**Background**
We make toys and sell them through a large retail chain that reopens our prices every year. The chain wants a small indoor quadcopter with bumper rings for children from eight years. Beginners fly into walls, furniture and people, so fingers and curtains must stay out of the propellers. The transmitter and the charging lead are existing articles in our range.

**Goals**
- It holds its height, takes off and lands by itself, and has a headlight.
- A child sees at a glance which way it faces.
- It flies for 0.08 h (about 5 minutes) at 3.7 V and about 10 W in a hover.
- It recharges within 90 minutes.
- It flies into a wall at 1 m/s without a propeller touching its guard.
- A push of 2 N, up or down, on the outer edge of any ring breaks nothing.
- A parent changes a propeller with one small cross-head screwdriver.
- Ex-works cost is at most €9 without transmitter, lead and box. The chain will ask for 2 to 3% less each year.

**Constraints**
- Volume: 100,000 a year.
- It fits a box compartment of 250 x 250 x 70 mm, ready to fly.
- Flying mass is at most 100 g, to keep knocks soft.
- The charging lead has a USB Micro-B plug with a housing 10.6 mm wide and 8.5 mm high. It gives 5 V and at most 1 A.
- The transmitter works at 2400 to 2483.5 MHz, under 10 dBm, and must reach 30 m.
- It is used and charged indoors at 10 to 35 °C.
- It must pass EN 71-1 and EN IEC 62115. A blocked propeller must not overheat anything.

# The design

## What the flight and the knocks ask

- **Energy:** 10 W x 0.08 h = 0.8 Wh, or 216 mAh at 3.7 V.
- **Lift:** I size the drive for 82 g, so each rotor carries 20.5 g in a hover. Climbing and correcting need about half as much again.
- **Wall at 1 m/s:** 0.5 x 0.082 kg x 1² = 0.041 J, taken by one ring if a corner hits first.
- **2 N on a ring's edge:** this bends the arm where it enters the body, and the ring's spokes.

## Design decisions

**1. Four 82 mm rotors, geared down.** Ideal lifting power falls as the propeller grows. My hover estimate is 4 x 1.1 A x 2.26 V = 9.9 W at the motors. At the same efficiency, 55 mm propellers straight on the motors would need 9.9 x 82/55 = 15 W, well over the target. An 82 mm propeller straight on the same motor needs 1.8 mN m. At 0.50 mN m/A that is 3.7 A, against a limit of 2 A.

**2. A plan of 220 mm, not 250.** Filling the box would allow propellers of about 96 mm. The hoop's radius would then grow from 44.9 to about 52 mm, and the same section would be about 1.6 times softer, since stiffness falls with the cube of radius. The wall bump is already the hard case. The rotors stand 111 mm apart.

**3. Brushed motors and plain bushes, for the price.** A brushless motor needs a three-phase driver; a brushed one needs one MOSFET and a diode. The motors are 7 x 16.5 mm coreless types. Diagonal rotors turn the same way, and speed differences do all the steering, so there are no servos.

**4. One 4:1 spur stage per rotor.** The module is 0.3, with 9 and 36 teeth at 6.855 mm centres.

| At the rotor | Torque |
|---|---|
| Hover, 7,600 rpm, 1.1 A | 1.8 mN m |
| Motor's rating, 1.2 A | 2.0 mN m |
| Full throttle, 9,400 rpm, 1.7 A | 2.9 mN m |
| Current limit, 2 A | 3.4 mN m |

At the limit the tooth force is 3.4/5.4 = 0.63 N. It puts about 0.85 N on the upper bush, or 0.17 MPa over 2 x 2.5 mm, which is light for oil-filled bronze. Ball bearings would add cost for little gain. Thrust pulls the shaft up, so a washer and a clip under the lower bush carry it.

**5. A steel shaft with one hexagon for wheel and propeller.** Torque passes from one to the other inside the hexagon, so the round journal carries none. One M1.6 screw holds the propeller. Its stem ends 0.6 mm above the wheel's hub, so tightening the screw doesn't clamp the wheel on its bush.

**6. Arms as closed tubes.** Arm and cover are half tubes, glued into a tube of 5.8 mm with 0.8 mm walls. The motor leads run inside. For 2 N at the ring's edge, the lever to the clamp is 104 mm and the section modulus 13.9 mm³, which gives 15 MPa. The 4.7 mm neck would see 16 MPa if the ring's collar took nothing. Damp PA6 yields at about 45 MPa, so the tube carries that. A push on the ring's side also twists it, and its glued seam has to be tested for that.

**7. A separate ring at each corner.** One moulding with four rings would need a tool over 200 mm square, and one broken hoop would scrap it. Four equal rings need one small tool.
- The hoop is 0.6 mm thick and clears the blade tips by 4 mm. Propellers of 85 mm would leave 2.5 mm and save 3% of the power, but I estimate that hoop and blades would then touch in a bump at 0.75 m/s.
- A flat rib stiffens it inside the bumper. It is 4.9 mm wide opposite the arm, where a corner meets a wall, and 2.5 mm at the arm.
- Two spokes, 1.8 x 3 mm, and a collar on the arm hold it.
- The bumper is a hollow foam tyre with 3 mm walls. Solid foam would be heavier and stiffer.

**8. A body stacked from above.** The cell lies lowest, in a vented bay of the belly cover, with the board above it. The frame closes the top and clamps the arms over 12 mm, with two screws each.

**9. A 350 mAh cell and one board.** A hover draws about 3.1 A, so the cell lasts 0.35/3.1 = 0.113 h. Its 25C rating gives 8.75 A, against 8 A with all motors at their limit. A barometer and a gyro hold height and attitude. Shunts let the controller limit each motor and stop all four if one is blocked. A thermistor stops charging outside 3 to 44 °C. The antenna is a quarter-wave wire of 31 mm.

**10. Facing.** Two red bumpers lead and two black ones follow. The canopy has a tail fin. It is formed from 0.25 mm PET, because moulding so large a shell that thin is hard and a thicker one adds mass.

## Making 100,000 a year

- **Injection moulded PA6:** frame, belly cover, arms, covers, rings, pinions and pegs, with walls mostly of 0.6 to 0.9 mm and draft. The arm needs no slide; frame and ring need slides.
- **Injection moulded:** propellers in PP for toughness, main gears in acetal for dry running.
- **Pressed foam:** bumpers, parted at their widest line.
- **Vacuum formed, then trimmed and drilled:** canopy.
- **Cold headed, grooved, drilled and tapped:** rotor shafts.
- **Die cut:** three foam pads. **FR4:** the board.
- **Bought:** motors, bushes, washers, clips, cell, plugs, switch, sockets, LED, antenna and 30 screws.

## Assembly and service

1. Press two bushes into each arm and a pinion on each motor. Push the motor in from below.
2. Drop in the main gear, push the shaft through, and fit washer and clip.
3. Lay the leads in the arm; glue and screw on the cover.
4. Tape the cell into the belly cover, add its pad, and screw down the board.
5. Lay in the arms and push home all plugs, in full view. No cable crosses a moving joint.
6. Put on the frame and drive its eight screws.
7. Glue the bumpers to the rings. Set each collar over the arm's neck, slide it to its stop and screw the spokes.
8. Screw on the propellers by their pips: one for anticlockwise, two for clockwise.
9. Set on the canopy and push in its two pegs.

A worn motor is replaced with its arm, because the cover is glued. Canopy, propellers and rings come off first, then the frame.

## Check against the brief

| Target | Verdict |
|---|---|
| 250 x 250 x 70 mm | Met: 220 x 220 x 61 |
| 100 g | To be checked with the grilles and stiffer spokes asked for below. Without them it is 73 g with bumper foam of about 0.07 g/cm³, 82 g with 0.15; the drive is sized for 82 g, so they may add 9 g, and only with the lighter foam |
| 3.7 V, about 10 W, 0.08 h | To be tested; estimates 9.9 W at the motors, 3.1 A x 3.7 V = 11.5 W from the cell, and 0.113 h. The cell's figure is 15% over, and the grilles will take more: motors and wiring of lower resistance have to be worked out |
| Recharge in 90 min at under 1 A | To be tested; 0.3 A needs 70 min, plus the taper at the end; if that exceeds 20 min, the charger's current must rise |
| Micro-B plug | Met, narrowly: its housing reaches up to 13.8 + 4.25 = 18.1 mm and the rear bumpers begin at about 18.4 mm there; if tolerances use up the 0.3 mm, their foam gives |
| Wall at 1 m/s | To be tested; I estimate 0.75 x 4/2.5 = 1.2 m/s before hoop and blades touch, if the ring yields in proportion |
| 2 N on a ring's edge | Not shown; arm 16 MPa, but one spoke alone about 41 MPa, close to the yield of damp PA6. Spoke, eye and lug must be strengthened as described below, then tested |
| Fingers and curtains kept out | Met from the side, where the hoop reaches up to 36 mm and the blade tips to 35.8; missed from above and below, where the rings are open. Each ring must get a finger-proof grille on both sides, the upper one removable with the same screwdriver, the lower one with a narrow slot over the arm, so that the ring still slides in past the rotor's shaft; their mass, lost lift and cost have to be worked out. A sample must show that each rotor still lifts 1.5 x 20.5 = 31 g through them: full throttle gives just 31 g on a half-charged cell without them, so motors of lower resistance will be needed |
| Propeller change | Met: one cross-head screw, once the upper grille asked for above is off |
| Height hold, take-off, landing | To be tested, once the controller's program is written |
| Headlight, facing | Met: 3 mm LED; red front, fin at the tail |
| 30 m range | To be tested |
| 10 to 35 °C | To be tested; charging is allowed from 3 to 44 °C |
| EN 71-1, EN IEC 62115, blocked propeller | To be tested with the grilles on. If a MOSFET shorts, a blocked motor draws 4.6 A and the 10 A fuse doesn't blow, so each motor needs a fuse or cut-off of its own |
| 100,000 a year | Not shown: the processes suit it, but cavities and cycle times for 400,000 arms, covers and rings have to be worked out |
| €9 | Not costed, nor is the yearly 2 to 3% less; parts and tools must be priced before release. Served by brushed motors, plain bushes, shared corner parts and the formed canopy |

The spokes are thin for air and mass. An upward push of 1 to 2 N on one can lift it into the blades; the controller then stops the motors. The spokes must be stiffened until 2 N leaves them clear of the blades, at some cost in mass and air. A thicker spoke alone won't do: 2 N at the ring's edge, carried by one spoke, pries its eye off the lug and pulls the screw with about 2 x 48/1.7 = 56 N. Eye, lug and spoke have to be worked out together, along with the lower grille.

**Trade-offs I accept:**
- A propeller of the wrong hand still fits; the pips tell which is which.
- The motor and bush seats need closer limits than usual moulding. Nylon grows with damp and heat, so first samples must show that the motors stay tight.

The model that follows doesn't have the grilles, the stiffer spokes, the motors and wiring of lower resistance, or a fuse or cut-off for each motor yet. All must be in before its release.

design.py (build123d, millimetres) builds the pieces and their assembly, and ends with product, the parts list, where each made piece names the folder of its shop programs. Its other words: bodies: what moves as one, the first standing still; joins: how the copies of a body hold; joints: a tree, each at 0 in the pose drawn; holds_by: the pair that keeps a setting, or hand, or load; stops: copies that meet at the end of a range; couples: gears, screws, belts and cables; cables: drawn only; order: each copy with the way it comes from, and how far; show: about six seconds of the product at work; yearly: how many are made in a year; spec: the ratings, loads, sizes and flows of such a product; drives: what moves each axis; balances: it walks, flies, swims or balances; tolerances: datums, sizes and fits that matter, by piece. Part 1 of 2:

FILE: design.py
"""Toy quadcopter with four bumper rings: geared three-blade rotors, foam bumpers, a formed canopy."""

import functools
import math

from build123d import *


# ---------------------------------------------------------------- layout
# The nose points to -y. The pieces of a rotor unit are drawn about the rotor's axis, at their true height, with +x toward the body.
ROTOR_PITCH = 111
DIAGONAL = ROTOR_PITCH / math.sqrt(2)
CORNERS = {  # heading of the arm toward the body, hand (1 anticlockwise from above), heading of the first blade
    "front left": (45, 1, 2.5), "front right": (135, -1, 54), "rear right": (225, 1, 47), "rear left": (315, -1, 108)}
DRAFT = 1
LEAN = math.tan(math.radians(DRAFT))
PIN_DRAFT = 0.7  # of core pins
PIN_LEAN = math.tan(math.radians(PIN_DRAFT))
PLAY = 0.1
LEAD_IN = 0.3
ROOT_ROUND = 0.3  # in inside corners of mouldings
PIP_D, PIP_H, PIP_PITCH = 1.4, 0.3, 2.4  # one pip marks hand A and two mark hand B, under the blades and under the body at each arm
PIPS = {1: 1, -1: 2}
ABOVE, BELOW = (0, 0, 1), (0, 0, -1)
UP = (Align.CENTER, Align.CENTER, Align.MIN)
DOWN = (Align.CENTER, Align.CENTER, Align.MAX)

# Thread-forming screws, 1.4 x 4 and 1.4 x 6
SCREW_D, SCREW_L, ARM_SCREW_L, SCREW_POINT, SCREW_TIP_D, SCREW_HEAD_D, SCREW_HEAD_H = 1.4, 4, 6, 1.1, 0.3, 2.7, 1.15
PILOT_D, CLEAR_D, TIP_ROOM, BOSS_D = 1.15, 1.6, 0.6, 3.4

# ---------------------------------------------------------------- guard ring and bumper
HOOP_R, HOOP_WALL, HOOP_Z, HOOP_KNEE_Z, HOOP_TOP, HOOP_FLARE = 44.85, 0.6, 26, 31.8, 36, 1.4
RIB_Z, RIB_T, RIB_R, RIB_OFFSET, RIB_DRAFT = 27.2, 0.6, 49.2, 1.2, 1  # stiffens the hoop under the bumper, and is widest opposite the arm
SPOKE_ANGLES, SPOKE_W, SPOKE_H, SPOKE_Z, SPOKE_PAD_D = (120, 240), 1.8, 3, 24.7, 2.3
EYE_R, EYE_TOP = 8.5, 28.2
TAB_TOP_W, TAB_FOOT_W, TAB_BLEND = 17, 12, 2.5
COLLAR_X, COLLAR_END, COLLAR_WALL = 40.3, 45.4, 0.8
BARB, BARB_L, BARB_H = 0.4, 1.8, 1  # at the collar's free end; they pass the arm at its thin neck and slide under two square cheeks of its cover
BUMPER_R, BUMPER_Z, BUMPER_SEAM_Z, BUMPER_FOOT_R = 54.4, 17.4, 26.7, 46.7
GLUE_LINE = 0.05
BUMPER_CREST, BUMPER_SHOULDER, BUMPER_HIP = (48.2, 36.3), (52.2, 33.2), (52, 19.9)  # r, z on the tread
BUMPER_LINING = ((47.6, 33.2), (49.7, 31.5), (51.35, 26.7), (50.3, 22.8), (48.55, 20.9))  # a hollow tyre with walls of 3, open toward the hoop
BUMPER_SEAM = 0.15
BUMPER_JOINT_ANGLE = -86  # of the fine joint line on its inner face

# ---------------------------------------------------------------- propeller
PROP_TOP, PROP_HUB_D, PROP_HUB_Z, PROP_NECK_Z, PROP_STEM_D, PROP_Z = 36.5, 6.3, 32.9, 32, 4.3, 27.4  # the stem stays clear of the wheel's hub when its screw is tight
PROP_RECESS_D, PROP_RECESS_H, PROP_WEB = 4.1, 1.7, 1
BLADE_LEAD, BLADE_TIP = 2.5, 40.8  # the tips stay 4 clear of the hoop, which gives way in a bump
BLADE_TRAIL = ((BLADE_TIP, -5.8), (11.5, -10.2), (1.8, -1.9))  # corners of the trailing edge
BLADE_ROUNDS = (3.6, 2.4, 8)  # leading tip, trailing tip, widest chord
BLADE_CHORD = (3, -3.7, -10.4)  # where the heights below are taken
BLADE_ROWS = (  # span, heights of the upper face, thickness in the middle
    (0, (36.3, 34, 29.9), 1.2), (13, (36.2, 34.3, 30.7), 1), (28, (36, 34.3, 31.1), 0.85), (44, (35.8, 34.3, 31.5), 0.8))
BLADE_EDGE, BLADE_PIP_X = 0.7, 8
PROP_SCREW_D, PROP_SCREW_L, PROP_SCREW_PITCH, PROP_SCREW_HEAD_D, PROP_SCREW_HEAD_H, PROP_CLEAR_D = 1.6, 4, 0.35, 3.2, 1.3, 1.8

# ---------------------------------------------------------------- drive
MODULE, PRESSURE_ANGLE, GEAR_TEETH, PINION_TEETH = 0.3, 20, 36, 9  # tooth counts
SHIFT, ADDENDUM, DEDENDUM, TOOTH_ROUND, BACKLASH = 0.35, 1, 1.35, 0.45, 0.09  # the pinion is shifted and the backlash comes off the wheel, whose teeth are the wider at the root
RATIO = GEAR_TEETH / PINION_TEETH
MOTOR_X = MODULE * ((GEAR_TEETH + PINION_TEETH) / 2 + SHIFT)
GEAR_Z, GEAR_W, GEAR_WEB, GEAR_RIM_D, GEAR_HUB_D, GEAR_HUB_TOP, GEAR_FOOT_Z, GEAR_BORE = 24, 2.2, 1, 8, 4.5, 26.8, 23.9, 2
PINION_Z, PINION_W, PINION_BORE = 23.5, 3.1, 0.99
KNURL_D, KNURL_L, KNURL_TEETH = 1.09, 1.8, 10  # straight knurl on the motor's shaft
SOCKET_MOUTH_AF, SOCKET_MOUTH_H = 3.1, 0.6  # takes the shaft's hexagon at any angle and turns it into line
MOTOR_D, MOTOR_L, MOTOR_SHAFT_D, MOTOR_SHAFT_L = 7, 16.5, 1, 3.2
SHAFT_D, SHAFT_AF, SHAFT_SHOULDER_Z, SHAFT_Z, SHAFT_DRILL_H, SHAFT_THREAD_H = 1.96, 2.5, 24.7, 9.8, 4.8, 3.8
SHAFT_TAIL_D = 1.85  # so that the rolled groove's burr passes the bushes
SHAFT_TOP = PROP_TOP - PROP_RECESS_H - PROP_WEB
BUSH_BORE, BUSH_D, BUSH_L, BUSH_PROUD, BUSH_GRIP, BUSH_RIBS, BUSH_RIB_W = 2, 3.5, 2.5, 0.15, 0.09, 6, 0.6
WASHER_BORE, WASHER_T, END_PLAY = 2.1, 0.2, 0.25
CLIP_BORE, CLIP_D, CLIP_T, CLIP_MOUTH = 1.5, 4, 0.4, 1.28  # DIN 6799 E-clip

# ---------------------------------------------------------------- arm with its pod, and the cover under it
POD_WALL = 0.8
CUP_Z, CUP_FLOOR_Z, CUP_TOP, CUP_R = 22.8, 23.7, 26.3, 6.7
GUARD_R, PINION_HOLE_D = 3.35, 4.2
HOLDER_R, HOLDER_Z, MOTOR_GRIP, MOTOR_SEAT_L = 4.45, 8.5, 0.1, 2.8
TUBE_R, TUBE_Z, TUBE_BORE, TUBE_WEB_W = 2.5, 12, 2.9, 2.4
EAR_X, EAR_Y, EAR_TOP, EAR_FOOT_Z = 7.2, 6.1, 12.6, 7.3
WINDOW_W = 2.8  # runs out at the pod's top
SLIT_AT, SLIT_D, SLIT_Z = (3.8, 2.8), 1.6, 18.8
GUSSET_X, GUSSET_T = 13.8, 1.2
ARM_Z, ARM_D, ARM_END = 17.2, 5.8, 61.9
ARM_ROWS = ((9, 4.7), (12.5, 4.7), (24, ARM_D), (ARM_END, ARM_D))  # x, diameter
LUG_D, LUG_Z, LUG_SEAT_Z, LUG_BORE, LUG_WEB_W = 4.2, 20.8, 22.6, 2.9, (1, 2.6)  # the screw is sunk in the lug from below
LEDGE_Z = ARM_Z - ARM_D / 2
STOP_H, STOP_T = 0.7, 0.9  # bead behind the ring's collar
ROOT_R, WING_Y, WING_D, WING_T = 25, 5, 3.6, 0.7  # a screw on each side of the arm's root passes through frame, arm and cover
ROOT_X = DIAGONAL - ROOT_R
DUCT_X, DUCT_W = ARM_ROWS[1]
TONGUES, TONGUE_L, TONGUE_H, TONGUE_T = (26, 35, 48, 58), 5, 0.8, 0.65  # pairs of them stand in the arm's upper half
PRONG_H, PRONG_GAP = 1.2, 1.8
MOTOR_Z, MOTOR_SEAT_X = CUP_Z - MOTOR_L, MOTOR_X - MOTOR_GRIP / 2
MOTOR_RIB_W, MOTOR_RIB_R = 0.8, 2.4
# Nylon grows with damp and with the motor's heat: the bores that grip are held on the tight side, and the gears' centres close
MOTOR_SEAT_BAND, BUSH_SEAT_BAND, PINION_BORE_BAND, GEAR_CENTRE_ZONE = (-0.09, 0), (-0.05, 0.02), (-0.04, 0.02), 0.17

# ---------------------------------------------------------------- frame and belly cover, mostly
# They meet on the arms' axes and clamp the arms' roots between them.
BODY_X, BODY_Y, BODY_CORNER, BODY_ROUND, BODY_TOP, BODY_WALL, BODY_DRAFT = 19, 24, 31.3, 3, 25, 0.7, 0.6
BODY_LEAN = math.tan(math.radians(BODY_DRAFT))
DECK_Z, DECK_T, POST_CORE_D = 20.3, 0.7, 1.8
HATCH = ((13.4, 10), (3, 20.4))
HATCH_NOTCHES = (((-16.8, -9.2), (-12, -2.6)), ((-8.6, -18.6), (8.6, -12)))  # round the cell's plug, and round its leads
SADDLE_R, SADDLE_WALL, SADDLE_EAR_T = 29, 0.75, 0.9
BOARD_SCREWS = [(13, -6.4), (-13, 6.4)]
CHEEK_W, CHEEK_T, TOWER_R, TOWER_RIB_T, TOWER_RIB_L, TOWER_RIB_Y = 20.6, 0.9, 3.4, 0.7, (3, 0.8), 2.6
RESTS, REST_W, REST_T, REST_Z = ((23.4, -6), (23.7, 8)), 3, 0.8, 35.45  # the canopy's rim stands on these ledges
FLOOR_Z, BAY_W, BAY_L, BAY_Z, BAY_ROUND = 10, 21.2, 38, 2.7, 0.5
VENT_X, VENT_W, VENT_L, VENT_PITCH = 8.6, 1.5, 6, 8
CRADLE_R, WEB_T, BELLY_PIP_R = 17, 0.8, 18

# ---------------------------------------------------------------- electrics
BOARD_Z, BOARD_T = 11.8, 0.8
BOARD_TOP = BOARD_Z + BOARD_T
BOARD_NOSE = ((4.9, -21.4), (4.9, -14.4), (9.1, -14.4), (13.9, -9.6), (18, -9.6))
BOARD_TAIL = ((18, 9.6), (13.9, 9.6), (7.6, 15.9), (7.6, 21), (6.2, 22.4))
BOARD_TAB, BOARD_ROUND = (19.1, 4.8), 0.5  # under the switch
CELL_W, CELL_L, CELL_T = 20.5, 37, 7  # a 702035 pouch with its protection board and tape
TAPE, INSULATOR, INSULATOR_Y, PAD_ROUND = (14, 26, 0.5), (19, 31, 1.5), 2, 1  # the soft insulator leaves the cell room to swell
SOCKET_R, MOTOR_SOCKET, MOTOR_PLUG, MOTOR_PLUG_Z, MOTOR_PITCH = 10.6, (3.35, 4.3, 4.7), (2.3, 3.3, 4.2), 1.4, 1.5  # Molex Pico-SPOX plug and surface-mount socket
CELL_SOCKET_AT, CELL_SOCKET, CELL_PLUG, CELL_PLUG_Z = (-14.9, -5.9), (4, 6.4, 6.5), (2.6, 5, 7.5), 2  # BT2.0 plug and socket, beside the cell's bay
CELL_PITCH, CELL_PIN_D, CELL_PIN_L, CELL_PIN_HOLE = 2, 1, 2.3, 1.2
NTC_SOCKET_AT, NTC_SOCKET, NTC_PLUG, NTC_PLUG_Z, NTC_PITCH = (0, -14.6), (2.9, 4, 4.25), (2, 3, 5), 1.3, 1  # JST SH plug and surface-mount socket
PLUG_GRIP = 0.04
USB_MOUTH_Y, USB_SHELL, USB_MOUTH, USB_TONGUE = 23.1, (7.5, 5, 2.45), (6.9, 3.5, 1.85), (5, 2.7, 0.6)  # USB Micro-B receptacle; a 10.6 x 8.5 plug passes under the bumpers
SWITCH_X, SWITCH_BODY, SWITCH_KNOB, SWITCH_THROW = 16.9, (2.6, 6.7, 1.4), (2.9, 1.3, 0.8), 1.5
LED_Y, LED_D, LED_L, LED_FLANGE_D, LED_FLANGE_T, LED_LEGS = -21.5, 3, 5.16, 3.8, 1, (3, 0.5, 4)
LED_Z = BOARD_TOP + LED_LEGS[1] / 2
LAMP_Y = 4.4  # of the two charge lamps, which look out on the left
BARO_AT, BARO_H, BARO_FOAM, BARO_SQUEEZE = (15.6, 6.9), 0.95, (3.6, 4, 2), 0.55  # a block under the deck presses the foam on the barometer's vent
BARO_BLOCK_Z = BOARD_TOP + BARO_H + BARO_FOAM[2] - BARO_SQUEEZE
ANTENNA_AT, ANTENNA_D, ANTENNA_L = (-5.4, 15.9), 0.6, 31  # a quarter wave at 2.4 GHz
PORTS = (  # heading, place along the wall, width, sill, top of the opening: switch, charging socket, charge lamps, headlight
    (0, 0, 10.4, BOARD_Z, 14.3), (90, 0, 8.4, 12.2, 15.4), (180, -LAMP_Y, 5.6, 12.2, 14.8), (270, 0, 3.4, 11.1, 14.7))
MOTOR_WIRE_D, CELL_WIRE_D, NTC_WIRE_D, WIRE_BEND, WIRE_SLACK = 0.7, 1.2, 0.55, 2.1, 5.5
CELL_LEADS, NTC_LEADS = ((-6.2, -17), (-7.3, -15.6)), ((6.2, -17.6), (6.2, -16.2))

# ---------------------------------------------------------------- canopy
SKIN = 0.25
CANOPY_X, PEG_X, PEG_Y, PEG_Z = 23, 22.3, 1, 39.6
CANOPY_PLAN = ((0, -53.4), (5, -52), (9, -47), (14.2, -35), (18.6, -22), (21.5, -11), (CANOPY_X, PEG_Y), (22.3, 12), (20.6, 23), (17.7, 33), (12.8, 39.6), (6, 42.8), (0, 43.6))
CANOPY_MID_Y = -5
CANOPY_LEVELS = ((33, 1.04, 1.012), (PEG_Z, 1, 1), (47.5, 0.89, 0.96), (58.5, 0.67, 0.87))  # height, share of the plan's width and length
CANOPY_CROWN = ((-57, 39.6), (-44, 45.3), (-26, 50.3), (-12, 53.4), (2, 55.7), (15, 55.7), (28, 53.9), (48, 47.8))  # y, z
CROWN_HALF_W, CROWN_DROP, SHOULDER_R = 27, 8.5, 2
CANOPY_RIM = ((-60, 38.2), (-43, 37.4), (-27, 36.4), (-13, 35.7), (12, 35.5), (16, 39.5), (30, 42.8), (50, 43.3))  # y, z
RIM_ROUND = 4
FIN_SIDE = ((45.8, 33), (41, 60.8), (38, 60.8), (9, 56.4), (4, 33))  # y, z
FIN_FOOT_W, FIN_TIP_W, FIN_ROUND = 9.4, 4.2, 1.2
NOSE_GROOVE = ((-8.5, -2, 2, -0.1), (-11, -1.3, 1.3, 1), (-19, -1.15, 1.15, 1), (-27, -1, 1, 0.8), (-35, -0.3, 0.3, -0.1))  # y, its floor from x to x, depth
SIDE_GROOVE = ((2.5, 15.8, 16.2, -0.1), (-3, 11.4, 14.6, 0.7), (-15, 9.6, 12.6, 0.6), (-27, 7.4, 9.8, 0.45), (-41, 4.4, 6, -0.1))
GROOVE_SLOPE, SLOT_Y, SLOT_L, SLOT_W = 40, -19.5, 13, 1.5
BAR_Y, BAR_W, BAR_L, BAR_H = -5.5, 6.6, 1.4, 0.4
PANEL, PANEL_STEP, PANEL_SLOPE, PANEL_END = ((9.6, 2), (16, 21), (11, 33)), 0.8, 35, 24  # the sunken panel round the fin runs out at this y
PEG_SEAT_D, PEG_SEAT_LEAN = 7, 2  # the flank is flattened under each peg's head
PEG_HEAD_D, PEG_HEAD_H, PEG_BOSS_D = 5.8, 1.3, 4.8
PEG_HOLE_D, PEG_SHOULDER_D, PEG_SHOULDER_H = 4, 3.8, 0.35  # the canopy's hole clears the barbs and sits on a shoulder
PEG_D, PEG_L, PEG_FLATS, PEG_SLIT, PEG_SLIT_TOP, PEG_BARB, PEG_BARB_BACK, PEG_NOSE = 3, 4.5, 2.2, 1.2, 0.5, 0.45, 0.25, 1.2  # a split shank


# ================================================================ shared sketches
def polar(radius, angle):
    return radius * math.cos(math.radians(angle)), radius * math.sin(math.radians(angle))


def both_sides(half):
    """An outline that is symmetric about x = 0, from its right half."""
    return [*half, *((-x, y) for x, y in reversed(half) if x)]


def outline(points, plane=Plane.XY, radius=0):
    with BuildSketch(plane) as sketch:
        with BuildLine():
            Polyline(*points, close=True)
        make_face()
        if radius:
            fillet(sketch.vertices(), radius)
    return sketch.sketch


def level(z):
    return Plane.XY.offset(z)


def arch(x, width, top, foot):
    """The round-backed section of a spoke, saddle or notch, flat at its foot."""
    radius = width / 2
    spring_y, spring_z = polar(radius, DRAFT)
    spring_z += top - radius
    foot_y = spring_y + (spring_z - foot) * LEAN
    with BuildSketch(Plane.YZ.offset(x)) as sketch:
        with BuildLine():
            Polyline((-spring_y, spring_z), (-foot_y, foot), (foot_y, foot), (spring_y, spring_z))
            ThreePointArc((spring_y, spring_z), (0, top), (-spring_y, spring_z))
        make_face()
    return sketch.sketch


def arm_arch(x, grow, foot):
    """An arch that clears the arm by so much."""
    return arch(x, ARM_D + 2 * grow, ARM_Z + ARM_D / 2 + grow, foot)


def post(at, diameter, start, end):
    """A drafted round post that has this diameter at its free end."""
    with BuildPart() as part:
        with BuildSketch(level(end)):
            with Locations(at):
                Circle(diameter / 2)
        extrude(amount=start - end, taper=-DRAFT)
    return part.part


def pilot(at, mouth, depth):
    """The cored hole of a thread-forming screw, with a lead-in; a negative depth runs down."""
    lead = math.copysign(LEAD_IN / 2, depth)
    with BuildPart() as part:
        revolve(outline([(0, mouth), (SCREW_D / 2, mouth), (PILOT_D / 2, mouth + lead), (PILOT_D / 2 - abs(depth) * PIN_LEAN, mouth + depth), (0, mouth + depth)], Plane.XZ), Axis.Z)
    return part.part.moved(Location(at))


def pilot_depth(clamped, length=SCREW_L):
    return length - clamped + TIP_ROOM


def pip(at):
    """A low round mark that hangs under a face."""
    with BuildPart() as mark:
        with Locations(Vector(at) - Vector(0, 0, PIP_H)):
            Cone(PIP_D / 2 - PIP_H, PIP_D / 2 + PIP_H, 2 * PIP_H, align=UP)
    return mark.part


def teeth(count, shift, z, backlash=0):
    """An involute spur gear's outline with round roots, and a tooth on +x."""
    alpha = math.radians(PRESSURE_ANGLE)
    pitch_r = MODULE * count / 2
    base_r, tip_r, root_r = pitch_r * math.cos(alpha), pitch_r + MODULE * (ADDENDUM + shift), pitch_r - MODULE * (DEDENDUM - shift)
    thickness = MODULE * (math.pi / 2 + 2 * shift * math.tan(alpha)) - backlash

    def half_angle(radius):
        slope = math.acos(min(base_r / radius, 1))
        return math.degrees(thickness / (2 * pitch_r) + math.tan(alpha) - alpha - math.tan(slope) + slope)

    round_r = root_r + MODULE * TOOTH_ROUND
    foot_r, step = max(base_r, round_r), 360 / count
    flank = (foot_r, (foot_r + tip_r) / 2, tip_r)
    with BuildSketch(level(z)) as sketch:
        with BuildLine():
            for k in range(count):
                for side in (-1, 1):
                    ThreePointArc(*(polar(r, k * step + side * half_angle(r)) for r in flank))
                    if foot_r > round_r:
                        Line(*(polar(r, k * step + side * half_angle(r)) for r in (round_r, foot_r)))
                Line(polar(tip_r, k * step - half_angle(tip_r)), polar(tip_r, k * step + half_angle(tip_r)))
                ThreePointArc(polar(round_r, k * step + half_angle(round_r)), polar(root_r, (k + 0.5) * step), polar(round_r, (k + 1) * step - half_angle(round_r)))
        make_face()
    return sketch.sketch


def hexagon(across_flats, z):
    with BuildSketch(level(z)) as sketch:
        RegularPolygon(across_flats / 2, 6, major_radius=False)
    return sketch.sketch


def shaft_socket(mouth, floor):
    """The hexagon that takes the rotor shaft, with a tapered mouth."""
    snug, throat = SHAFT_AF + PLAY / 2, mouth + math.copysign(SOCKET_MOUTH_H, floor - mouth)
    with BuildPart() as socket:
        loft([hexagon(SOCKET_MOUTH_AF, mouth), hexagon(snug, throat), hexagon(snug, floor)], ruled=True)
    return socket.part


# ================================================================ guard ring and bumper
def hoop_line(grow, foot):
    """The hoop's inner face as (r, z), from this height up, moved outward by grow."""
    knee_r, flare = HOOP_R + (HOOP_KNEE_Z - HOOP_Z) * LEAN, math.atan2(HOOP_FLARE, HOOP_TOP - HOOP_KNEE_Z)
    return [(HOOP_R + (foot - HOOP_Z) * LEAN + grow, foot), (knee_r + grow, HOOP_KNEE_Z - grow * math.tan(flare / 2)), (knee_r + HOOP_FLARE + grow / math.cos(flare), HOOP_TOP)]


def spoke_foot(radius):
    """The height of a spoke's underside, which rises from the eye to the hoop."""
    return SPOKE_Z + (HOOP_Z - SPOKE_Z) * (radius - EYE_R) / (HOOP_R + HOOP_WALL / 2 - EYE_R)


def collar_bore(x, barb):
    """The opening of the collar: round over the arm, then two legs, each with a square barb that reaches so far in and a lead-in."""
    side, barb_z = ARM_D / 2 + PLAY / 2, LEDGE_Z - PLAY
    throat = ARM_D / 2 - barb if barb else side
    with BuildSketch(Plane.YZ.offset(x)) as bore:
        with Locations((0, ARM_Z)):
            Circle(side)
        hook = [(throat, barb_z - LEAD_IN), (throat, barb_z)] if barb else []
        add(outline(both_sides([(side + PLAY, barb_z - BARB_H - LEAD_IN), *hook, (side, barb_z), (side, ARM_Z)])))
    return bore.sketch


def collar_room():
    with BuildPart() as room:
        extrude(collar_bore(COLLAR_X, BARB), BARB_L, dir=(1, 0, 0))
        extrude(collar_bore(COLLAR_X + BARB_L, 0), BUMPER_R - COLLAR_X, dir=(1, 0, 0))
    return room.part


def hoop_rib():
    """A flat ring whose centre lies off the hoop's, away from the arm."""
    root_r = HOOP_R - RIB_OFFSET
    rise = (RIB_R - root_r) * math.tan(math.radians(RIB_DRAFT))
    with BuildPart() as rib:
        section = [(root_r, RIB_Z), (RIB_R, RIB_Z), (RIB_R, RIB_Z + RIB_T), (root_r, RIB_Z + RIB_T + rise)]
        revolve(outline([(r - RIB_OFFSET, z) for r, z in section], Plane.XZ), Axis((-RIB_OFFSET, 0, 0), ABOVE))
        Cylinder(HOOP_R + HOOP_WALL / 2, HOOP_TOP, align=UP, mode=Mode.SUBTRACT)
    return rib.part


@functools.cache
def make_guard_ring():
    with BuildPart() as ring:
        with BuildSketch(Plane.XZ) as section:
            add(outline(hoop_line(0, ARM_Z) + hoop_line(HOOP_WALL, ARM_Z)[::-1]))
            chamfer(section.vertices().sort_by(Axis.X)[-1], HOOP_WALL / 2)
        revolve(axis=Axis.Z)
        # below the hoop only the tab over the arm stays
        with BuildSketch(Plane.YZ) as relief:
            with Locations((0, HOOP_Z)):
                Rectangle(2 * BUMPER_R, HOOP_Z, align=(Align.CENTER, Align.MAX))
            add(outline(both_sides([(TAB_FOOT_W / 2, ARM_Z - 1), (TAB_TOP_W / 2, HOOP_Z)])), mode=Mode.SUBTRACT)
            fillet([v for v in relief.vertices() if v.Y > ARM_Z and abs(v.X) < HOOP_R], TAB_BLEND)
        extrude(amount=BUMPER_R, mode=Mode.SUBTRACT)
        with Locations((0, 0, HOOP_Z)):
            Box(BUMPER_R, 2 * BUMPER_R, HOOP_Z, align=(Align.MAX, Align.CENTER, Align.MAX), mode=Mode.SUBTRACT)
        add(hoop_rib())
        # collar that hooks round the arm and its cover
        collar_r = ARM_D / 2 + PLAY / 2 + COLLAR_WALL
        with BuildSketch(Plane.YZ.offset(COLLAR_X)):
            with BuildLine():
                left = [(-collar_r, ARM_Z), (PLAY - collar_r, LEDGE_Z - BARB_H)]
                Polyline(*both_sides(left))
                ThreePointArc(left[0], (0, ARM_Z + collar_r), (collar_r, ARM_Z))
            make_face()
        extrude(amount=COLLAR_END - COLLAR_X)
        add(collar_room(), mode=Mode.SUBTRACT)
        # two spokes, each with an eye that is screwed to the pod from below
        for angle in SPOKE_ANGLES:
            eye, waist_z = polar(EYE_R, angle), SPOKE_Z + PLAY
            loft([arch(r, SPOKE_W, spoke_foot(r) + SPOKE_H, spoke_foot(r)).rotate(Axis.Z, angle) for r in (EYE_R, HOOP_R + HOOP_WALL / 2)])
            add(post(polar(HOOP_R + HOOP_WALL - SPOKE_PAD_D / 2 - PLAY, angle), SPOKE_PAD_D, HOOP_Z + PLAY, HOOP_Z + SPOKE_H + LEAD_IN))
            with Locations((*eye, waist_z)):
                Cone(BOSS_D / 2, BOSS_D / 2 - LEAD_IN, EYE_TOP - waist_z, align=UP)
                Cylinder(BOSS_D / 2, waist_z - CUP_FLOOR_Z, align=DOWN)
            add(pilot(eye, CUP_FLOOR_Z, pilot_depth(CUP_FLOOR_Z - LUG_SEAT_Z)), mode=Mode.SUBTRACT)
    return ring.part


def bumper_bore():
    """The bumper's inner face as (r, z), from its foot up."""
    seat = hoop_line(HOOP_WALL + GLUE_LINE, HOOP_Z)
    return [(seat[0][0] + (HOOP_Z - BUMPER_Z) * LEAN, BUMPER_Z + 1), *seat]


def bumper_hollow():
    """The section of the room inside the tyre: its lower lip lies under the hoop's rib, its upper lip on the flare."""
    (_, roof_z), (lip_r, _), lip_z = BUMPER_LINING[0], BUMPER_LINING[-1], RIB_Z - GLUE_LINE
    with BuildSketch(Plane.XZ) as hollow:
        with BuildLine():
            Polyline(BUMPER_LINING[-1], (lip_r, lip_z), (HOOP_R, lip_z), (HOOP_R, roof_z), BUMPER_LINING[0])
            Spline(*BUMPER_LINING)
        make_face()
    return hollow.sketch


@functools.cache
def make_bumper():
    bore = bumper_bore()
    seam, foot = (BUMPER_R, BUMPER_SEAM_Z), (BUMPER_FOOT_R, BUMPER_Z)
    with BuildPart() as bumper:
        with BuildSketch(Plane.XZ):
            with BuildLine():
                Polyline(*bore)
                TangentArc(BUMPER_CREST, bore[-1], tangent=(-1, 0))
                Spline(BUMPER_CREST, BUMPER_SHOULDER, seam, tangents=((1, 0), (3 * LEAN, -1)))
                Spline(seam, BUMPER_HIP, foot, tangents=((-3 * LEAN, -1), (-1, 0)))
                TangentArc(foot, bore[0], tangent=(-1, 0))
            make_face()
        revolve(axis=Axis.Z)
        revolve(bumper_hollow(), Axis.Z, mode=Mode.SUBTRACT)
        # mould seam round the widest line, and joint line on the inner face
        revolve(outline([(BUMPER_R + BUMPER_SEAM, BUMPER_SEAM_Z), *((BUMPER_R - BUMPER_SEAM, BUMPER_SEAM_Z + way * LEAD_IN) for way in (-1, 1))], Plane.XZ), Axis.Z)
        with Locations((*polar(bore[0][0] - LEAD_IN / 2, BUMPER_JOINT_ANGLE), BUMPER_Z)):
            Cone(1.5 * LEAD_IN, LEAD_IN / 2, HOOP_Z - BUMPER_Z, align=UP, mode=Mode.SUBTRACT)
        # notch over the arm and the frame's saddle
        extrude(arm_arch(HOOP_R - 1, SADDLE_WALL + 2 * PLAY, LEDGE_Z), BUMPER_R, dir=(1, 0, 0), mode=Mode.SUBTRACT)
    return bumper.part


# ================================================================ propeller
def blade_plan(z):
    with BuildSketch(level(z)) as plan:
        corners = [(BLADE_TIP, BLADE_LEAD), *BLADE_TRAIL[:2]]
        add(outline([(0, 0), (1, BLADE_LEAD), *corners, BLADE_TRAIL[2]][::-1]))
        for corner, radius in zip(corners, BLADE_ROUNDS):
            fillet(plan.vertices().sort_by_distance((*corner, 0))[0], radius)
    return plan.sketch


def blade_line(heights, sink, edge_sink):
    """Three points across a blade, so far under its upper face in the middle and at the edges."""
    return [(y, z - drop) for y, z, drop in zip(BLADE_CHORD, heights, (edge_sink, sink, edge_sink))]


def propeller_body(hand):
    """The anticlockwise propeller, with the pips of this hand."""
    with BuildPart() as blade:
        for span, heights, thickness in BLADE_ROWS:
            upper, lower = blade_line(heights, 0, 0), blade_line(heights, thickness, BLADE_EDGE)
            with BuildSketch(Plane.YZ.offset(span)):
                with BuildLine():
                    ThreePointArc(*upper)
                    ThreePointArc(*lower)
                    Line(upper[0], lower[0])
                    Line(upper[-1], lower[-1])
                make_face()
        loft()
        extrude(blade_plan(PROP_Z), PROP_TOP - PROP_Z, mode=Mode.INTERSECT)
        for k in range(PIPS[hand]):
            under = blade.part.find_intersection_points(Axis((BLADE_PIP_X + k * PIP_PITCH, 0, PROP_Z), ABOVE))[0][0]
            add(pip(under))
    hub_r, stem_r, recess_r = PROP_HUB_D / 2, PROP_STEM_D / 2, PROP_RECESS_D / 2
    with BuildPart() as propeller:
        revolve(outline([(0, PROP_Z), (stem_r, PROP_Z), (stem_r + (PROP_NECK_Z - PROP_Z) * LEAN, PROP_NECK_Z), (hub_r, PROP_HUB_Z),
                         (hub_r, PROP_TOP - LEAD_IN), (hub_r - LEAD_IN, PROP_TOP), (0, PROP_TOP)], Plane.XZ), Axis.Z)
        with PolarLocations(0, 3):
            add(blade.part)
        with Locations((0, 0, PROP_TOP)):
            CounterBoreHole(PROP_CLEAR_D / 2, recess_r, PROP_RECESS_H)
        add(shaft_socket(PROP_Z, SHAFT_TOP), mode=Mode.SUBTRACT)
    return propeller.part


@functools.cache
def make_propeller_a():
    return propeller_body(1)


@functools.cache
def make_propeller_b():
    with BuildPart() as propeller:
        add(propeller_body(-1))
        mirror(about=Plane.XZ, mode=Mode.REPLACE)
    return propeller.part


# ================================================================ drive
@functools.cache
def make_main_gear():
    with BuildPart() as gear:
        extrude(teeth(GEAR_TEETH, 0, GEAR_Z, BACKLASH), GEAR_W)
        with Locations((0, 0, GEAR_Z)):
            Cylinder(GEAR_RIM_D / 2, GEAR_W - GEAR_WEB, align=UP, mode=Mode.SUBTRACT)
        with Locations((0, 0, GEAR_FOOT_Z)):
            Cylinder(GEAR_HUB_D / 2, GEAR_HUB_TOP - GEAR_FOOT_Z, align=UP)
            web = gear.edges().filter_by(lambda edge: edge.is_closed).filter_by_position(Axis.Z, GEAR_Z + PLAY, GEAR_HUB_TOP - PLAY)
            fillet(web, ROOT_ROUND)
            Cylinder(GEAR_BORE / 2, GEAR_HUB_TOP - GEAR_FOOT_Z, align=UP, mode=Mode.SUBTRACT)
        # keyed by the shaft's hexagon, and shut in between its shoulder and the upper bush
        add(shaft_socket(GEAR_HUB_TOP, SHAFT_SHOULDER_Z), mode=Mode.SUBTRACT)
    return gear.part


@functools.cache
def make_pinion():
    top, floor, bore_r = PINION_Z + PINION_W, CUP_Z + MOTOR_SHAFT_L, PINION_BORE / 2
    nose_r = MODULE * (PINION_TEETH / 2 + SHIFT - DEDENDUM + TOOTH_ROUND / 2)
    with BuildPart() as pinion:
        extrude(teeth(PINION_TEETH, SHIFT, PINION_Z), PINION_W)
        # the teeth are chamfered to lead the wheel into mesh, and the motor's shaft is pressed to the floor of a blind bore
        revolve(outline([(nose_r, top), (nose_r + 3 * LEAD_IN, top), (nose_r + 3 * LEAD_IN, top - 1.5 * LEAD_IN)], Plane.XZ), Axis.Z, mode=Mode.SUBTRACT)
        revolve(outline([(0, PINION_Z), (bore_r + LEAD_IN / 2, PINION_Z), (bore_r, PINION_Z + LEAD_IN), (bore_r, floor), (0, floor)], Plane.XZ), Axis.Z, mode=Mode.SUBTRACT)
    return pinion.part


UPPER_BUSH_Z, LOWER_BUSH_Z = CUP_FLOOR_Z + BUSH_PROUD - BUSH_L, TUBE_Z - BUSH_PROUD
WASHER_Z = LOWER_BUSH_Z - END_PLAY - WASHER_T
CLIP_Z = WASHER_Z - CLIP_T
GROOVE = (CLIP_Z, WASHER_Z + PLAY / 2)


def shaft_journal(groove=()):
    """The shaft's round part as (r, z), from its tail up to the hexagon."""
    radius, tail_r = SHAFT_D / 2, SHAFT_TAIL_D / 2
    return [(0, SHAFT_Z), (tail_r - LEAD_IN, SHAFT_Z), (tail_r, SHAFT_Z + LEAD_IN), *groove, (tail_r, WASHER_Z + WASHER_T + PLAY),
            (radius, LOWER_BUSH_Z), (radius, SHAFT_SHOULDER_Z)]


def shaft_head():
    """The outline over the hexagon's corners as (r, z), chamfered at both ends."""
    corner_r = SHAFT_AF / math.sqrt(3) + PLAY / 10
    return [(corner_r - LEAD_IN, SHAFT_SHOULDER_Z), (corner_r, SHAFT_SHOULDER_Z + LEAD_IN), (corner_r, SHAFT_TOP - LEAD_IN), (corner_r - LEAD_IN, SHAFT_TOP), (0, SHAFT_TOP)]


@functools.cache
def make_rotor_shaft():
    groove = [(SHAFT_TAIL_D / 2, GROOVE[0]), (CLIP_BORE / 2, GROOVE[0]), (CLIP_BORE / 2, GROOVE[1]), (SHAFT_TAIL_D / 2, GROOVE[1])]
    with BuildPart() as shaft:
        revolve(outline([*shaft_journal(groove), *shaft_head()], Plane.XZ), Axis.Z)
        extrude(hexagon(SHAFT_AF, SHAFT_Z), SHAFT_TOP - SHAFT_Z, mode=Mode.INTERSECT)
        # M1.6 for the propeller's screw
        with Locations((0, 0, SHAFT_TOP)):
            Hole((PROP_SCREW_D - PROP_SCREW_PITCH) / 2, SHAFT_DRILL_H)
            Hole(PROP_SCREW_D / 2, SHAFT_THREAD_H)
    return shaft.part


# ================================================================ arm with its pod, and the cover under it
POD_SPLIT_X = EAR_X - BOSS_D / 2  # outboard of this the motor's holder narrows downward, inboard upward
EARS = [(EAR_X, side * EAR_Y) for side in (-1, 1)]
WINGS = [(ROOT_X, side * WING_Y) for side in (-1, 1)]


def ear_plan(z):
    with BuildSketch(level(z)) as sketch:
        with Locations((EAR_X, 0)):
            SlotCenterToCenter(2 * EAR_Y, BOSS_D, rotation=90)
    return sketch.sketch


def half_tube(side, inset, start, end):
    """The upper (1) or lower (-1) half of the round arm, from x = start to end; with an inset, its hollow."""
    rows = [(start, ARM_ROWS[0][1]), *ARM_ROWS[1:-1], (end, ARM_D)]
    with BuildPart() as tube:
        section = outline([(start, 0), *((x, d / 2 - inset) for x, d in rows), (end, 0)], level(ARM_Z))
        revolve(section, Axis((0, 0, ARM_Z), (side, 0, 0)), 180)
    return tube.part


def wing_plan(z, grow=0):
    """Across the arm's root, round its two screws."""
    with BuildSketch(level(z)) as sketch:
        with Locations((ROOT_X, 0)):
            SlotCenterToCenter(2 * WING_Y, WING_D + 2 * grow, rotation=90)
    return sketch.sketch


def arm_tongues():
    """Tongues of the cover's edges, with a lead-in, which locate the arm's upper half and are glued in it."""
    bore_r = ARM_D / 2 - POD_WALL
    inner_y = bore_r - TONGUE_T - GLUE_LINE
    section = [(inner_y - LEAD_IN / 2, ARM_Z - bore_r), (bore_r + PLAY, ARM_Z - POD_WALL), (bore_r + PLAY, ARM_Z), (bore_r - GLUE_LINE, ARM_Z),
               (bore_r - GLUE_LINE - PLAY / 2, ARM_Z + TONGUE_H / 2), (bore_r - LEAD_IN, ARM_Z + TONGUE_H), (inner_y, ARM_Z + TONGUE_H)]
    with BuildPart() as tongues:
        for x in TONGUES:
            extrude(outline(section, Plane.YZ.offset(x)), TONGUE_L / 2, both=True)
        mirror(about=Plane.XZ)
    return tongues.part


def lug_bores():
    """The holes of the spokes' screws, counterbored from below."""
    with BuildPart() as bores:
        with Locations(*((*polar(EYE_R, angle), LUG_Z) for angle in SPOKE_ANGLES)):
            Cylinder(LUG_BORE / 2, LUG_SEAT_Z - LUG_Z, align=UP)
            Cylinder(CLEAR_D / 2, CUP_FLOOR_Z - LUG_Z, align=UP)
    return bores.part


def duct_notch():
    """The gap in the pod under the arm, which the cover's cable duct fills."""
    half = DUCT_W / 2 + PLAY
    with BuildPart() as notch:
        section = both_sides([(half + (ARM_Z - HOLDER_Z) * LEAN, HOLDER_Z), (half, ARM_Z)])
        extrude(outline(section, Plane.YZ.offset(MOTOR_X)), DUCT_X - MOTOR_X, dir=(1, 0, 0))
    return notch.part


def motor_bore():
    """Clear of the motor up to a short straight seat that grips it under its shoulder: the inner wall springs, and presses it on the stiff wall by the rotor's tube."""
    seat_r, seat_z = (MOTOR_D - MOTOR_GRIP) / 2, CUP_Z - MOTOR_SEAT_L
    clear_r = seat_r + PLAY + PLAY / 2
    mouth_r = clear_r + (seat_z - HOLDER_Z) * PIN_LEAN
    with BuildPart() as bore:
        revolve(outline([(0, HOLDER_Z), (mouth_r, HOLDER_Z), (clear_r, seat_z - LEAD_IN), (seat_r, seat_z), (seat_r, CUP_Z), (0, CUP_Z)], Plane.XZ), Axis.Z)
    return bore.part.moved(Location((MOTOR_SEAT_X, 0)))


def bush_seats():
    """The bore of the rotor's tube: at each end a seat with crush ribs, a lead-in and a shoulder."""
    seat_r, crest_r = (BUSH_D + PLAY / 2) / 2, (BUSH_D - BUSH_GRIP) / 2
    shoulder_z = LOWER_BUSH_Z + BUSH_L
    with BuildPart() as bore:
        revolve(outline([(0, TUBE_Z), (seat_r, TUBE_Z), (seat_r, shoulder_z), (TUBE_BORE / 2, shoulder_z), (TUBE_BORE / 2 - PLAY, UPPER_BUSH_Z),
                         (seat_r, UPPER_BUSH_Z), (seat_r, CUP_FLOOR_Z), (0, CUP_FLOOR_Z)], Plane.XZ), Axis.Z)
        rib = outline([(TUBE_R, TUBE_Z), (seat_r + PLAY, TUBE_Z), (crest_r, TUBE_Z + 2 * LEAD_IN), (crest_r, CUP_FLOOR_Z - 2 * LEAD_IN),
                       (seat_r + PLAY, CUP_FLOOR_Z), (TUBE_R, CUP_FLOOR_Z)], Plane.XZ)
        for k in range(BUSH_RIBS):
            revolve(rib.rotate(Axis.Z, 360 * (k + 0.5) / BUSH_RIBS), Axis.Z, math.degrees(BUSH_RIB_W / crest_r), mode=Mode.SUBTRACT)
    return bore.part


def pod_windows():
    """The slot down each side of the pod, through which the motor shows."""
    flare = (CUP_TOP + 1 - EAR_TOP) * LEAN
    with BuildPart() as windows:
        slot = both_sides([(WINDOW_W / 2, EAR_TOP), (WINDOW_W / 2 + flare, CUP_TOP + 1)])
        extrude(outline([(EAR_X + x, z) for x, z in slot], Plane.XZ), EAR_Y, both=True)
        with Locations((MOTOR_X, 0, HOLDER_Z)):
            Cylinder(GUARD_R + PLAY / 2, CUP_TOP, align=UP, mode=Mode.SUBTRACT)
    return windows.part


def pod_slits():
    return [post((SLIT_AT[0], side * SLIT_AT[1]), SLIT_D, CUP_FLOOR_Z + PLAY, SLIT_Z) for side in (-1, 1)]


@functools.cache
def make_arm():
    motor = (MOTOR_X, 0)
    with BuildPart() as outboard:
        add(post(motor, 2 * HOLDER_R, CUP_Z, HOLDER_Z))
        split(bisect_by=Plane.YZ.offset(POD_SPLIT_X), keep=Keep.BOTTOM)
    with BuildPart() as arm:
        # holder of the motor, with an ear on each side for the cover's screws
        add(post(motor, 2 * HOLDER_R, HOLDER_Z, CUP_FLOOR_Z))
        split(bisect_by=Plane.YZ.offset(POD_SPLIT_X), keep=Keep.TOP)
        with Locations((EAR_X, 0, CUP_Z)):
            Box(BOSS_D, 3 * HOLDER_R, CUP_TOP - CUP_Z, align=(Align.MAX, Align.CENTER, Align.MIN), mode=Mode.SUBTRACT)
        add(outboard.part)
        extrude(ear_plan(HOLDER_Z), EAR_TOP - HOLDER_Z, taper=DRAFT)
        # tube of the rotor shaft
        add(post((0, 0), 2 * TUBE_R, CUP_Z, TUBE_Z))
        with BuildSketch(level(TUBE_Z)):
            Rectangle(MOTOR_X, TUBE_WEB_W, align=(Align.MIN, Align.CENTER))
        extrude(amount=CUP_Z - TUBE_Z, taper=-DRAFT)
        # the arm itself, the bead that the ring's collar stops against, the wings at its root, and its gusset
        add(half_tube(1, 0, ARM_ROWS[0][0], ARM_END))
        stop_x, stop_r = COLLAR_END + PLAY, ARM_D / 2 + STOP_H
        bead = [(stop_x, 0), (stop_x, stop_r - LEAD_IN), (stop_x + LEAD_IN, stop_r), (stop_x + STOP_T, stop_r), (stop_x + STOP_T, 0)]
        revolve(outline(bead, level(ARM_Z)), Axis((0, 0, ARM_Z), (1, 0, 0)), 180)
        extrude(wing_plan(ARM_Z), WING_T)
        gusset_x, gusset_z = MOTOR_X + GUARD_R - LEAD_IN, ARM_Z + DUCT_W / 2 - POD_WALL / 2
        with BuildSketch(level(gusset_z)):
            with Locations((gusset_x, 0)):
                Rectangle(GUSSET_X - gusset_x, GUSSET_T, align=(Align.MIN, Align.CENTER))
        with BuildSketch(level(CUP_TOP - LEAD_IN)):
            with Locations((gusset_x, 0)):
                Rectangle(POD_WALL, GUSSET_T - LEAD_IN, align=(Align.MIN, Align.CENTER))
        loft()
        # open cup round the gear and the pinion, with a lug for each spoke that a web ties to the rotor's tube
        with BuildSketch(level(CUP_Z)):
            Circle(CUP_R)
            with Locations(motor):
                Circle(GUARD_R)
        extrude(amount=CUP_TOP - CUP_Z, taper=DRAFT)
        with BuildSketch(level(CUP_Z)):
            with PolarLocations(EYE_R - LUG_D / 2, 2, SPOKE_ANGLES[0], 2 * (SPOKE_ANGLES[1] - SPOKE_ANGLES[0])):
                SlotCenterToCenter(LUG_D, LUG_D)
        extrude(amount=CUP_FLOOR_Z - CUP_Z)
        with BuildSketch(level(LUG_Z)):
            with PolarLocations(EYE_R, 2, SPOKE_ANGLES[0], 2 * (SPOKE_ANGLES[1] - SPOKE_ANGLES[0])):
                Circle(LUG_D / 2)
                add(outline([(x, way * width / 2) for way in (-1, 1) for x, width in list(zip((TUBE_R - LEAD_IN - EYE_R, 0), LUG_WEB_W))[::-way]]))
        extrude(amount=CUP_Z - LUG_Z)
        with BuildSketch(level(CUP_FLOOR_Z)):
            Circle(CUP_R - POD_WALL + PLAY / 2)
            with Locations(motor):
                Circle(GUARD_R - POD_WALL)
        extrude(amount=CUP_TOP - CUP_FLOOR_Z, mode=Mode.SUBTRACT)
        # seats of the motor and the two bushes, each with a lead-in and a shoulder
        add(motor_bore(), mode=Mode.SUBTRACT)
        with Locations((*motor, CUP_Z)):
            Cylinder(PINION_HOLE_D / 2, CUP_FLOOR_Z - CUP_Z, align=UP, mode=Mode.SUBTRACT)
        add(bush_seats(), mode=Mode.SUBTRACT)
        add([half_tube(1, POD_WALL, MOTOR_X, ARM_END + 1), duct_notch()], mode=Mode.SUBTRACT)
        add([pod_windows(), *pod_slits()], mode=Mode.SUBTRACT)
        add([pilot(ear, HOLDER_Z, pilot_depth(HOLDER_Z - EAR_FOOT_Z)) for ear in EARS], mode=Mode.SUBTRACT)
        add(lug_bores(), mode=Mode.SUBTRACT)
        with Locations(*((*at, ARM_Z + WING_T) for at in WINGS)):
            Hole(CLEAR_D / 2, WING_T)
    return arm.part


FOOT_FLOOR_Z = PRONG_H + POD_WALL


def duct_plan(z, length, width):
    with BuildSketch(level(z)) as sketch:
        with Locations((MOTOR_X, 0)):
            Rectangle(length, width, align=(Align.MIN, Align.CENTER))
    return sketch.sketch


def cover_room():
    """The hollow of the foot cap, of its cable duct and of the arm's lower half."""
    with BuildPart() as room:
        add(post((MOTOR_X, 0), MOTOR_D + 2 * PLAY, ARM_Z + 1, FOOT_FLOOR_Z))
        top = duct_plan(ARM_Z + 1, DUCT_X - POD_WALL - MOTOR_X, DUCT_W - 2 * POD_WALL + PLAY)
        extrude(top, FOOT_FLOOR_Z - ARM_Z - 1, taper=DRAFT)
        add(half_tube(-1, POD_WALL, MOTOR_X, ARM_END + 1))
    return room.part

@functools.cache
def make_arm_cover():
    motor, floor = (MOTOR_X, 0), FOOT_FLOOR_Z
    with BuildPart() as cover:
        # foot cap with its ears, the duct that leads up to the arm, and the arm's lower half
        add(post(motor, 2 * HOLDER_R, HOLDER_Z, 0))
        extrude(ear_plan(HOLDER_Z), EAR_FOOT_Z - HOLDER_Z)
        loft([duct_plan(z, DUCT_X - MOTOR_X - (ARM_Z - z) * LEAN, DUCT_W + 2 * (ARM_Z - HOLDER_Z - abs(z - HOLDER_Z)) * LEAN)
              for z in (PRONG_H, HOLDER_Z, ARM_Z)], ruled=True)
        add(half_tube(-1, 0, DUCT_X - POD_WALL / 2, ARM_END))
        # cheeks for the collar's barbs, with a lead-in, and the wings at the root
        loft([outline(both_sides([(ARM_D / 2 - PLAY / 2 - inset, LEDGE_Z + inset), (ARM_D / 2 - inset, ARM_Z)]), Plane.YZ.offset(COLLAR_X + x))
              for x, inset in ((-PLAY - 2 * LEAD_IN, LEAD_IN), (-PLAY, 0), (BARB_L + PLAY, 0))], ruled=True)
        extrude(wing_plan(ARM_Z), -WING_T)
        with Locations(*((*at, ARM_Z) for at in WINGS)):
            Hole(CLEAR_D / 2, WING_T)
        add(cover_room(), mode=Mode.SUBTRACT)
        # three stepped ribs hold the motor up against its shoulder and centre its lower end
        for inner_r, top in ((MOTOR_RIB_R, MOTOR_Z), (MOTOR_D / 2, HOLDER_Z - LEAD_IN)):
            with BuildSketch(level(floor)):
                with Locations(motor):
                    with PolarLocations(inner_r, 3, 60):
                        Rectangle(HOLDER_R - LEAD_IN - inner_r, MOTOR_RIB_W, align=(Align.MIN, Align.CENTER))
            extrude(amount=top - floor)
        add(arm_tongues())
        # four prongs to stand on
        with Locations(motor):
            Cylinder(HOLDER_R - POD_WALL - LEAD_IN, PRONG_H, align=UP, mode=Mode.SUBTRACT)
            with PolarLocations(0, 2, 45, 180):
                Box(3 * HOLDER_R, PRONG_GAP, PRONG_H, align=UP, mode=Mode.SUBTRACT)
        with Locations(*((*ear, EAR_FOOT_Z) for ear in EARS)):
            Cylinder(CLEAR_D / 2, HOLDER_Z - EAR_FOOT_Z, align=UP, mode=Mode.SUBTRACT)
    return cover.part


# ================================================================ frame and belly cover
HEADINGS = [heading for heading, _, _ in CORNERS.values()]
UNITS = [Location(polar(DIAGONAL, heading + 180), heading) for heading in HEADINGS]
DECK_TOP = DECK_Z + DECK_T
SADDLE_X, EAR_SEAT_Z = DIAGONAL - SADDLE_R, ARM_Z + WING_T + SADDLE_EAR_T
WALL_X = DIAGONAL - BODY_CORNER / math.sqrt(2)  # where an arm enters the body
SOCKET_END = WALL_X + 2 * BODY_WALL


def body_plan(z, inset=0):
    x, y, corner = BODY_X - inset, BODY_Y - inset, BODY_CORNER - inset * math.sqrt(2)
    return outline(both_sides([(corner - y, -y), (x, x - corner), (x, corner - x), (corner - y, y)]), level(z), BODY_ROUND - inset)


def peg_plane(side, depth=0, lean=0):
    """Across a peg, so far under its head; leaning, it lies along the canopy's seat."""
    out, up = polar(1, lean)
    return Plane((side * (PEG_X - depth), PEG_Y, PEG_Z), x_dir=(0, side, 0), z_dir=(side * out, 0, up))


def frame_hatch(z):
    with BuildSketch(level(z)) as hatch:
        add(outline(both_sides([(x, -y) for x, y in HATCH[::-1]] + list(HATCH))))
        for (x0, y0), (x1, y1) in HATCH_NOTCHES:
            add(outline([(x0, y0), (x1, y0), (x1, y1), (x0, y1)], radius=1))
    return hatch.sketch


def port_block(port, foot, play, near, far):
    """Fills a port of the belly cover's wall from this height to the seam, less its play, between two depths under the wall's outer face."""
    heading, place, width, sill, _ = port
    face = BODY_Y if heading % 180 else BODY_X
    section = both_sides([(width / 2 - play + (z - sill) * LEAN, z) for z in (foot, ARM_Z)])
    with BuildPart() as block:
        extrude(outline([(place + y, z) for y, z in section], Plane.YZ.offset(face - far)), far - near, dir=(1, 0, 0))
    return block.part.rotate(Axis.Z, heading)


def half_saddle(side, grow, start, end):
    """The upper (1) or lower (-1) half of an arm's socket, or its hollow, in the arm's frame."""
    with BuildPart() as half:
        extrude(arm_arch(start, grow, ARM_Z), end - start, dir=(1, 0, 0))
        if side < 0:
            mirror(about=level(ARM_Z), mode=Mode.REPLACE)
    return half.part


def saddle_room(side):
    """What an arm's root and its wings take out of the frame (1) or the belly cover (-1)."""
    with BuildPart() as room:
        add(half_saddle(side, PLAY / 4, SADDLE_X - 1, ARM_END + 1))
        extrude(wing_plan(ARM_Z, PLAY), side * WING_T)
    return room.part


def peg_hole(side):
    """With a lead-in for the barbs."""
    with BuildPart() as hole:
        bore_r = PEG_D / 2 + PLAY / 2
        section = [(0, -PEG_L - 1), (bore_r, -PEG_L - 1), (bore_r, 2 - PEG_L), (bore_r + PLAY / 2, -SKIN - 2 * LEAD_IN), (bore_r + LEAD_IN, -SKIN), (bore_r + LEAD_IN, 1), (0, 1)]
        revolve(outline(section, Plane.XZ), Axis.Z)
    return hole.part.moved(peg_plane(side).location)


def barometer_core():
    return post(BARO_AT, POST_CORE_D, DECK_TOP + PLAY, BARO_BLOCK_Z + DECK_T)


def frame_side():
    """The cheek on the right: it carries the boss for a canopy peg, and a ledge before and behind it that keep the canopy from rocking."""
    with BuildPart() as cheek:
        for rows in (((DECK_TOP, CHEEK_W, 0), (REST_Z, CHEEK_W - 1, 0)), ((REST_Z, 3 * TOWER_R, PEG_Y), (PEG_Z + TOWER_R, 2 * TOWER_R, PEG_Y))):
            for z, width, y in rows:
                outer = BODY_X - (z - ARM_Z) * BODY_LEAN
                inner = BODY_X - CHEEK_T - (PEG_Z - ARM_Z + PEG_Z - z) * BODY_LEAN
                with BuildSketch(level(z)):
                    with Locations(((outer + inner) / 2, y)):
                        Rectangle(outer - inner, width)
            loft()
        for y in (PEG_Y - TOWER_RIB_Y, PEG_Y + TOWER_RIB_Y):
            for z, length in zip((DECK_TOP, PEG_Z), TOWER_RIB_L):
                with BuildSketch(level(z)):
                    with Locations((BODY_X - CHEEK_T, y)):
                        Rectangle(length + LEAD_IN, TOWER_RIB_T + 2 * (PEG_Z - z) * BODY_LEAN, align=(Align.MAX, Align.CENTER))
            loft()
        for x, y in RESTS:
            with BuildSketch(Plane.YZ.offset(x)):
                with Locations((y, REST_Z - PLAY / 2)):
                    Rectangle(REST_W, REST_T, align=(Align.CENTER, Align.MAX))
            extrude(amount=BODY_X - CHEEK_T / 2 - x, taper=-BODY_DRAFT)
        with BuildPart(mode=Mode.PRIVATE) as boss:
            with BuildSketch(peg_plane(1)):
                Circle(PEG_BOSS_D / 2)
            extrude(amount=BODY_X - CHEEK_T / 2 - PEG_X, taper=-DRAFT)
            split(bisect_by=peg_plane(1, SKIN + PLAY + PLAY / 2, PEG_SEAT_LEAN), keep=Keep.BOTTOM)
        add(boss.part)
        add(peg_hole(1), mode=Mode.SUBTRACT)
    return cheek.part


def ear_outline(z):
    """The frame's ear over an arm's wings, which runs into the wall."""
    with BuildSketch(level(z)) as sketch:
        add(wing_plan(0))
        with Locations((ROOT_X, 0)):
            Rectangle(SOCKET_END - ROOT_X, 2 * WING_Y + WEB_T, align=(Align.MIN, Align.CENTER))
    return sketch.sketch


def frame_cradle():
    """Two ribs under the deck and a third across them, which bears on the arm's end, in the arm's frame."""
    start, width = WALL_X + BODY_WALL / 2, ARM_D + PLAY
    with BuildPart() as cradle:
        with BuildSketch(level(ARM_Z)):
            with Locations((start, 0)):
                Rectangle(ARM_END - LEAD_IN - start, width + 2 * SADDLE_WALL, align=(Align.MIN, Align.CENTER))
        extrude(amount=DECK_Z - ARM_Z, taper=-BODY_DRAFT)
        with BuildSketch(level(DECK_Z)):
            with Locations((start + BODY_WALL, 0)):
                Rectangle(ARM_END - LEAD_IN - WEB_T - BODY_WALL - start, width, align=(Align.MIN, Align.CENTER))
        extrude(amount=ARM_Z - DECK_Z, taper=-BODY_DRAFT, mode=Mode.SUBTRACT)
    return cradle.part


@functools.cache
def make_frame():
    with BuildPart() as frame:
        # wall, and the upper half of each arm's socket with an ear over the arm's wings
        extrude(body_plan(ARM_Z), BODY_TOP - ARM_Z, taper=BODY_DRAFT)
        with Locations(*UNITS):
            add([half_saddle(1, SADDLE_WALL, SADDLE_X, SOCKET_END), extrude(ear_outline(ARM_Z + WING_T), SADDLE_EAR_T, mode=Mode.PRIVATE)])
        # deck; the plugs are reached through its hatch
        extrude(body_plan(DECK_TOP, BODY_WALL + 2 * PLAY), BODY_TOP - DECK_TOP, taper=-BODY_DRAFT, mode=Mode.SUBTRACT)
        extrude(body_plan(DECK_Z, BODY_WALL + PLAY / 2), ARM_Z - DECK_Z, taper=-BODY_DRAFT, mode=Mode.SUBTRACT)
        extrude(frame_hatch(DECK_Z), DECK_T, mode=Mode.SUBTRACT)
        with Locations(*UNITS):
            add(frame_cradle())
            add(saddle_room(1), mode=Mode.SUBTRACT)
            with Locations(*((*at, EAR_SEAT_Z) for at in WINGS)):
                Hole(CLEAR_D / 2, SADDLE_EAR_T)
        with BuildSketch(level(BARO_BLOCK_Z)):
            with Locations(BARO_AT):
                RectangleRounded(BARO_FOAM[0] - 2 * LEAD_IN, BARO_FOAM[1] - 2 * LEAD_IN, PAD_ROUND)
        extrude(amount=DECK_Z - BARO_BLOCK_Z, taper=-DRAFT)
        add(barometer_core(), mode=Mode.SUBTRACT)
        # tabs close the belly cover's ports from above, and locate the frame on it
        add([port_block(port, port[-1], PLAY, 0, BODY_WALL) for port in PORTS])
        add([frame_side(), mirror(frame_side(), Plane.YZ, mode=Mode.PRIVATE)])
    return frame.part


def bay_plan(z, grow=0):
    with BuildSketch(level(z)) as sketch:
        RectangleRounded(BAY_W + 2 * grow, BAY_L + 2 * grow, BAY_ROUND + grow)
    return sketch.sketch


ARM_PILOT = pilot_depth(SADDLE_EAR_T + 2 * WING_T, ARM_SCREW_L)
BOARD_PILOT = pilot_depth(BOARD_T)


def belly_socket():
    """The lower half of an arm's socket, on a keel, with a screw boss on each side, in the arm's frame."""
    top, keel_z = ARM_Z - WING_T, LEDGE_Z - SADDLE_WALL / 2
    foot = top - ARM_PILOT - BODY_WALL
    with BuildPart() as socket:
        add(half_saddle(-1, SADDLE_WALL, SADDLE_X, SOCKET_END))
        add([post(at, BOSS_D - LEAD_IN, top, foot) for at in WINGS])
        with BuildSketch(level(foot + 1)):
            with Locations((ROOT_X, 0)):
                Rectangle(WEB_T, 2 * WING_Y)
            with Locations(*WINGS):
                Rectangle(SOCKET_END - ROOT_X, WEB_T, align=(Align.MIN, Align.CENTER))
        extrude(amount=top - foot - 1, taper=-BODY_DRAFT)
        for z, x, width in ((FLOOR_Z, WALL_X + LEAD_IN, WEB_T), (keel_z, SADDLE_X + LEAD_IN, WEB_T + PLAY)):
            with BuildSketch(level(z)):
                with Locations((SOCKET_END, 0)):
                    Rectangle(SOCKET_END - x, width, align=(Align.MAX, Align.CENTER))
        loft()
    return socket.part
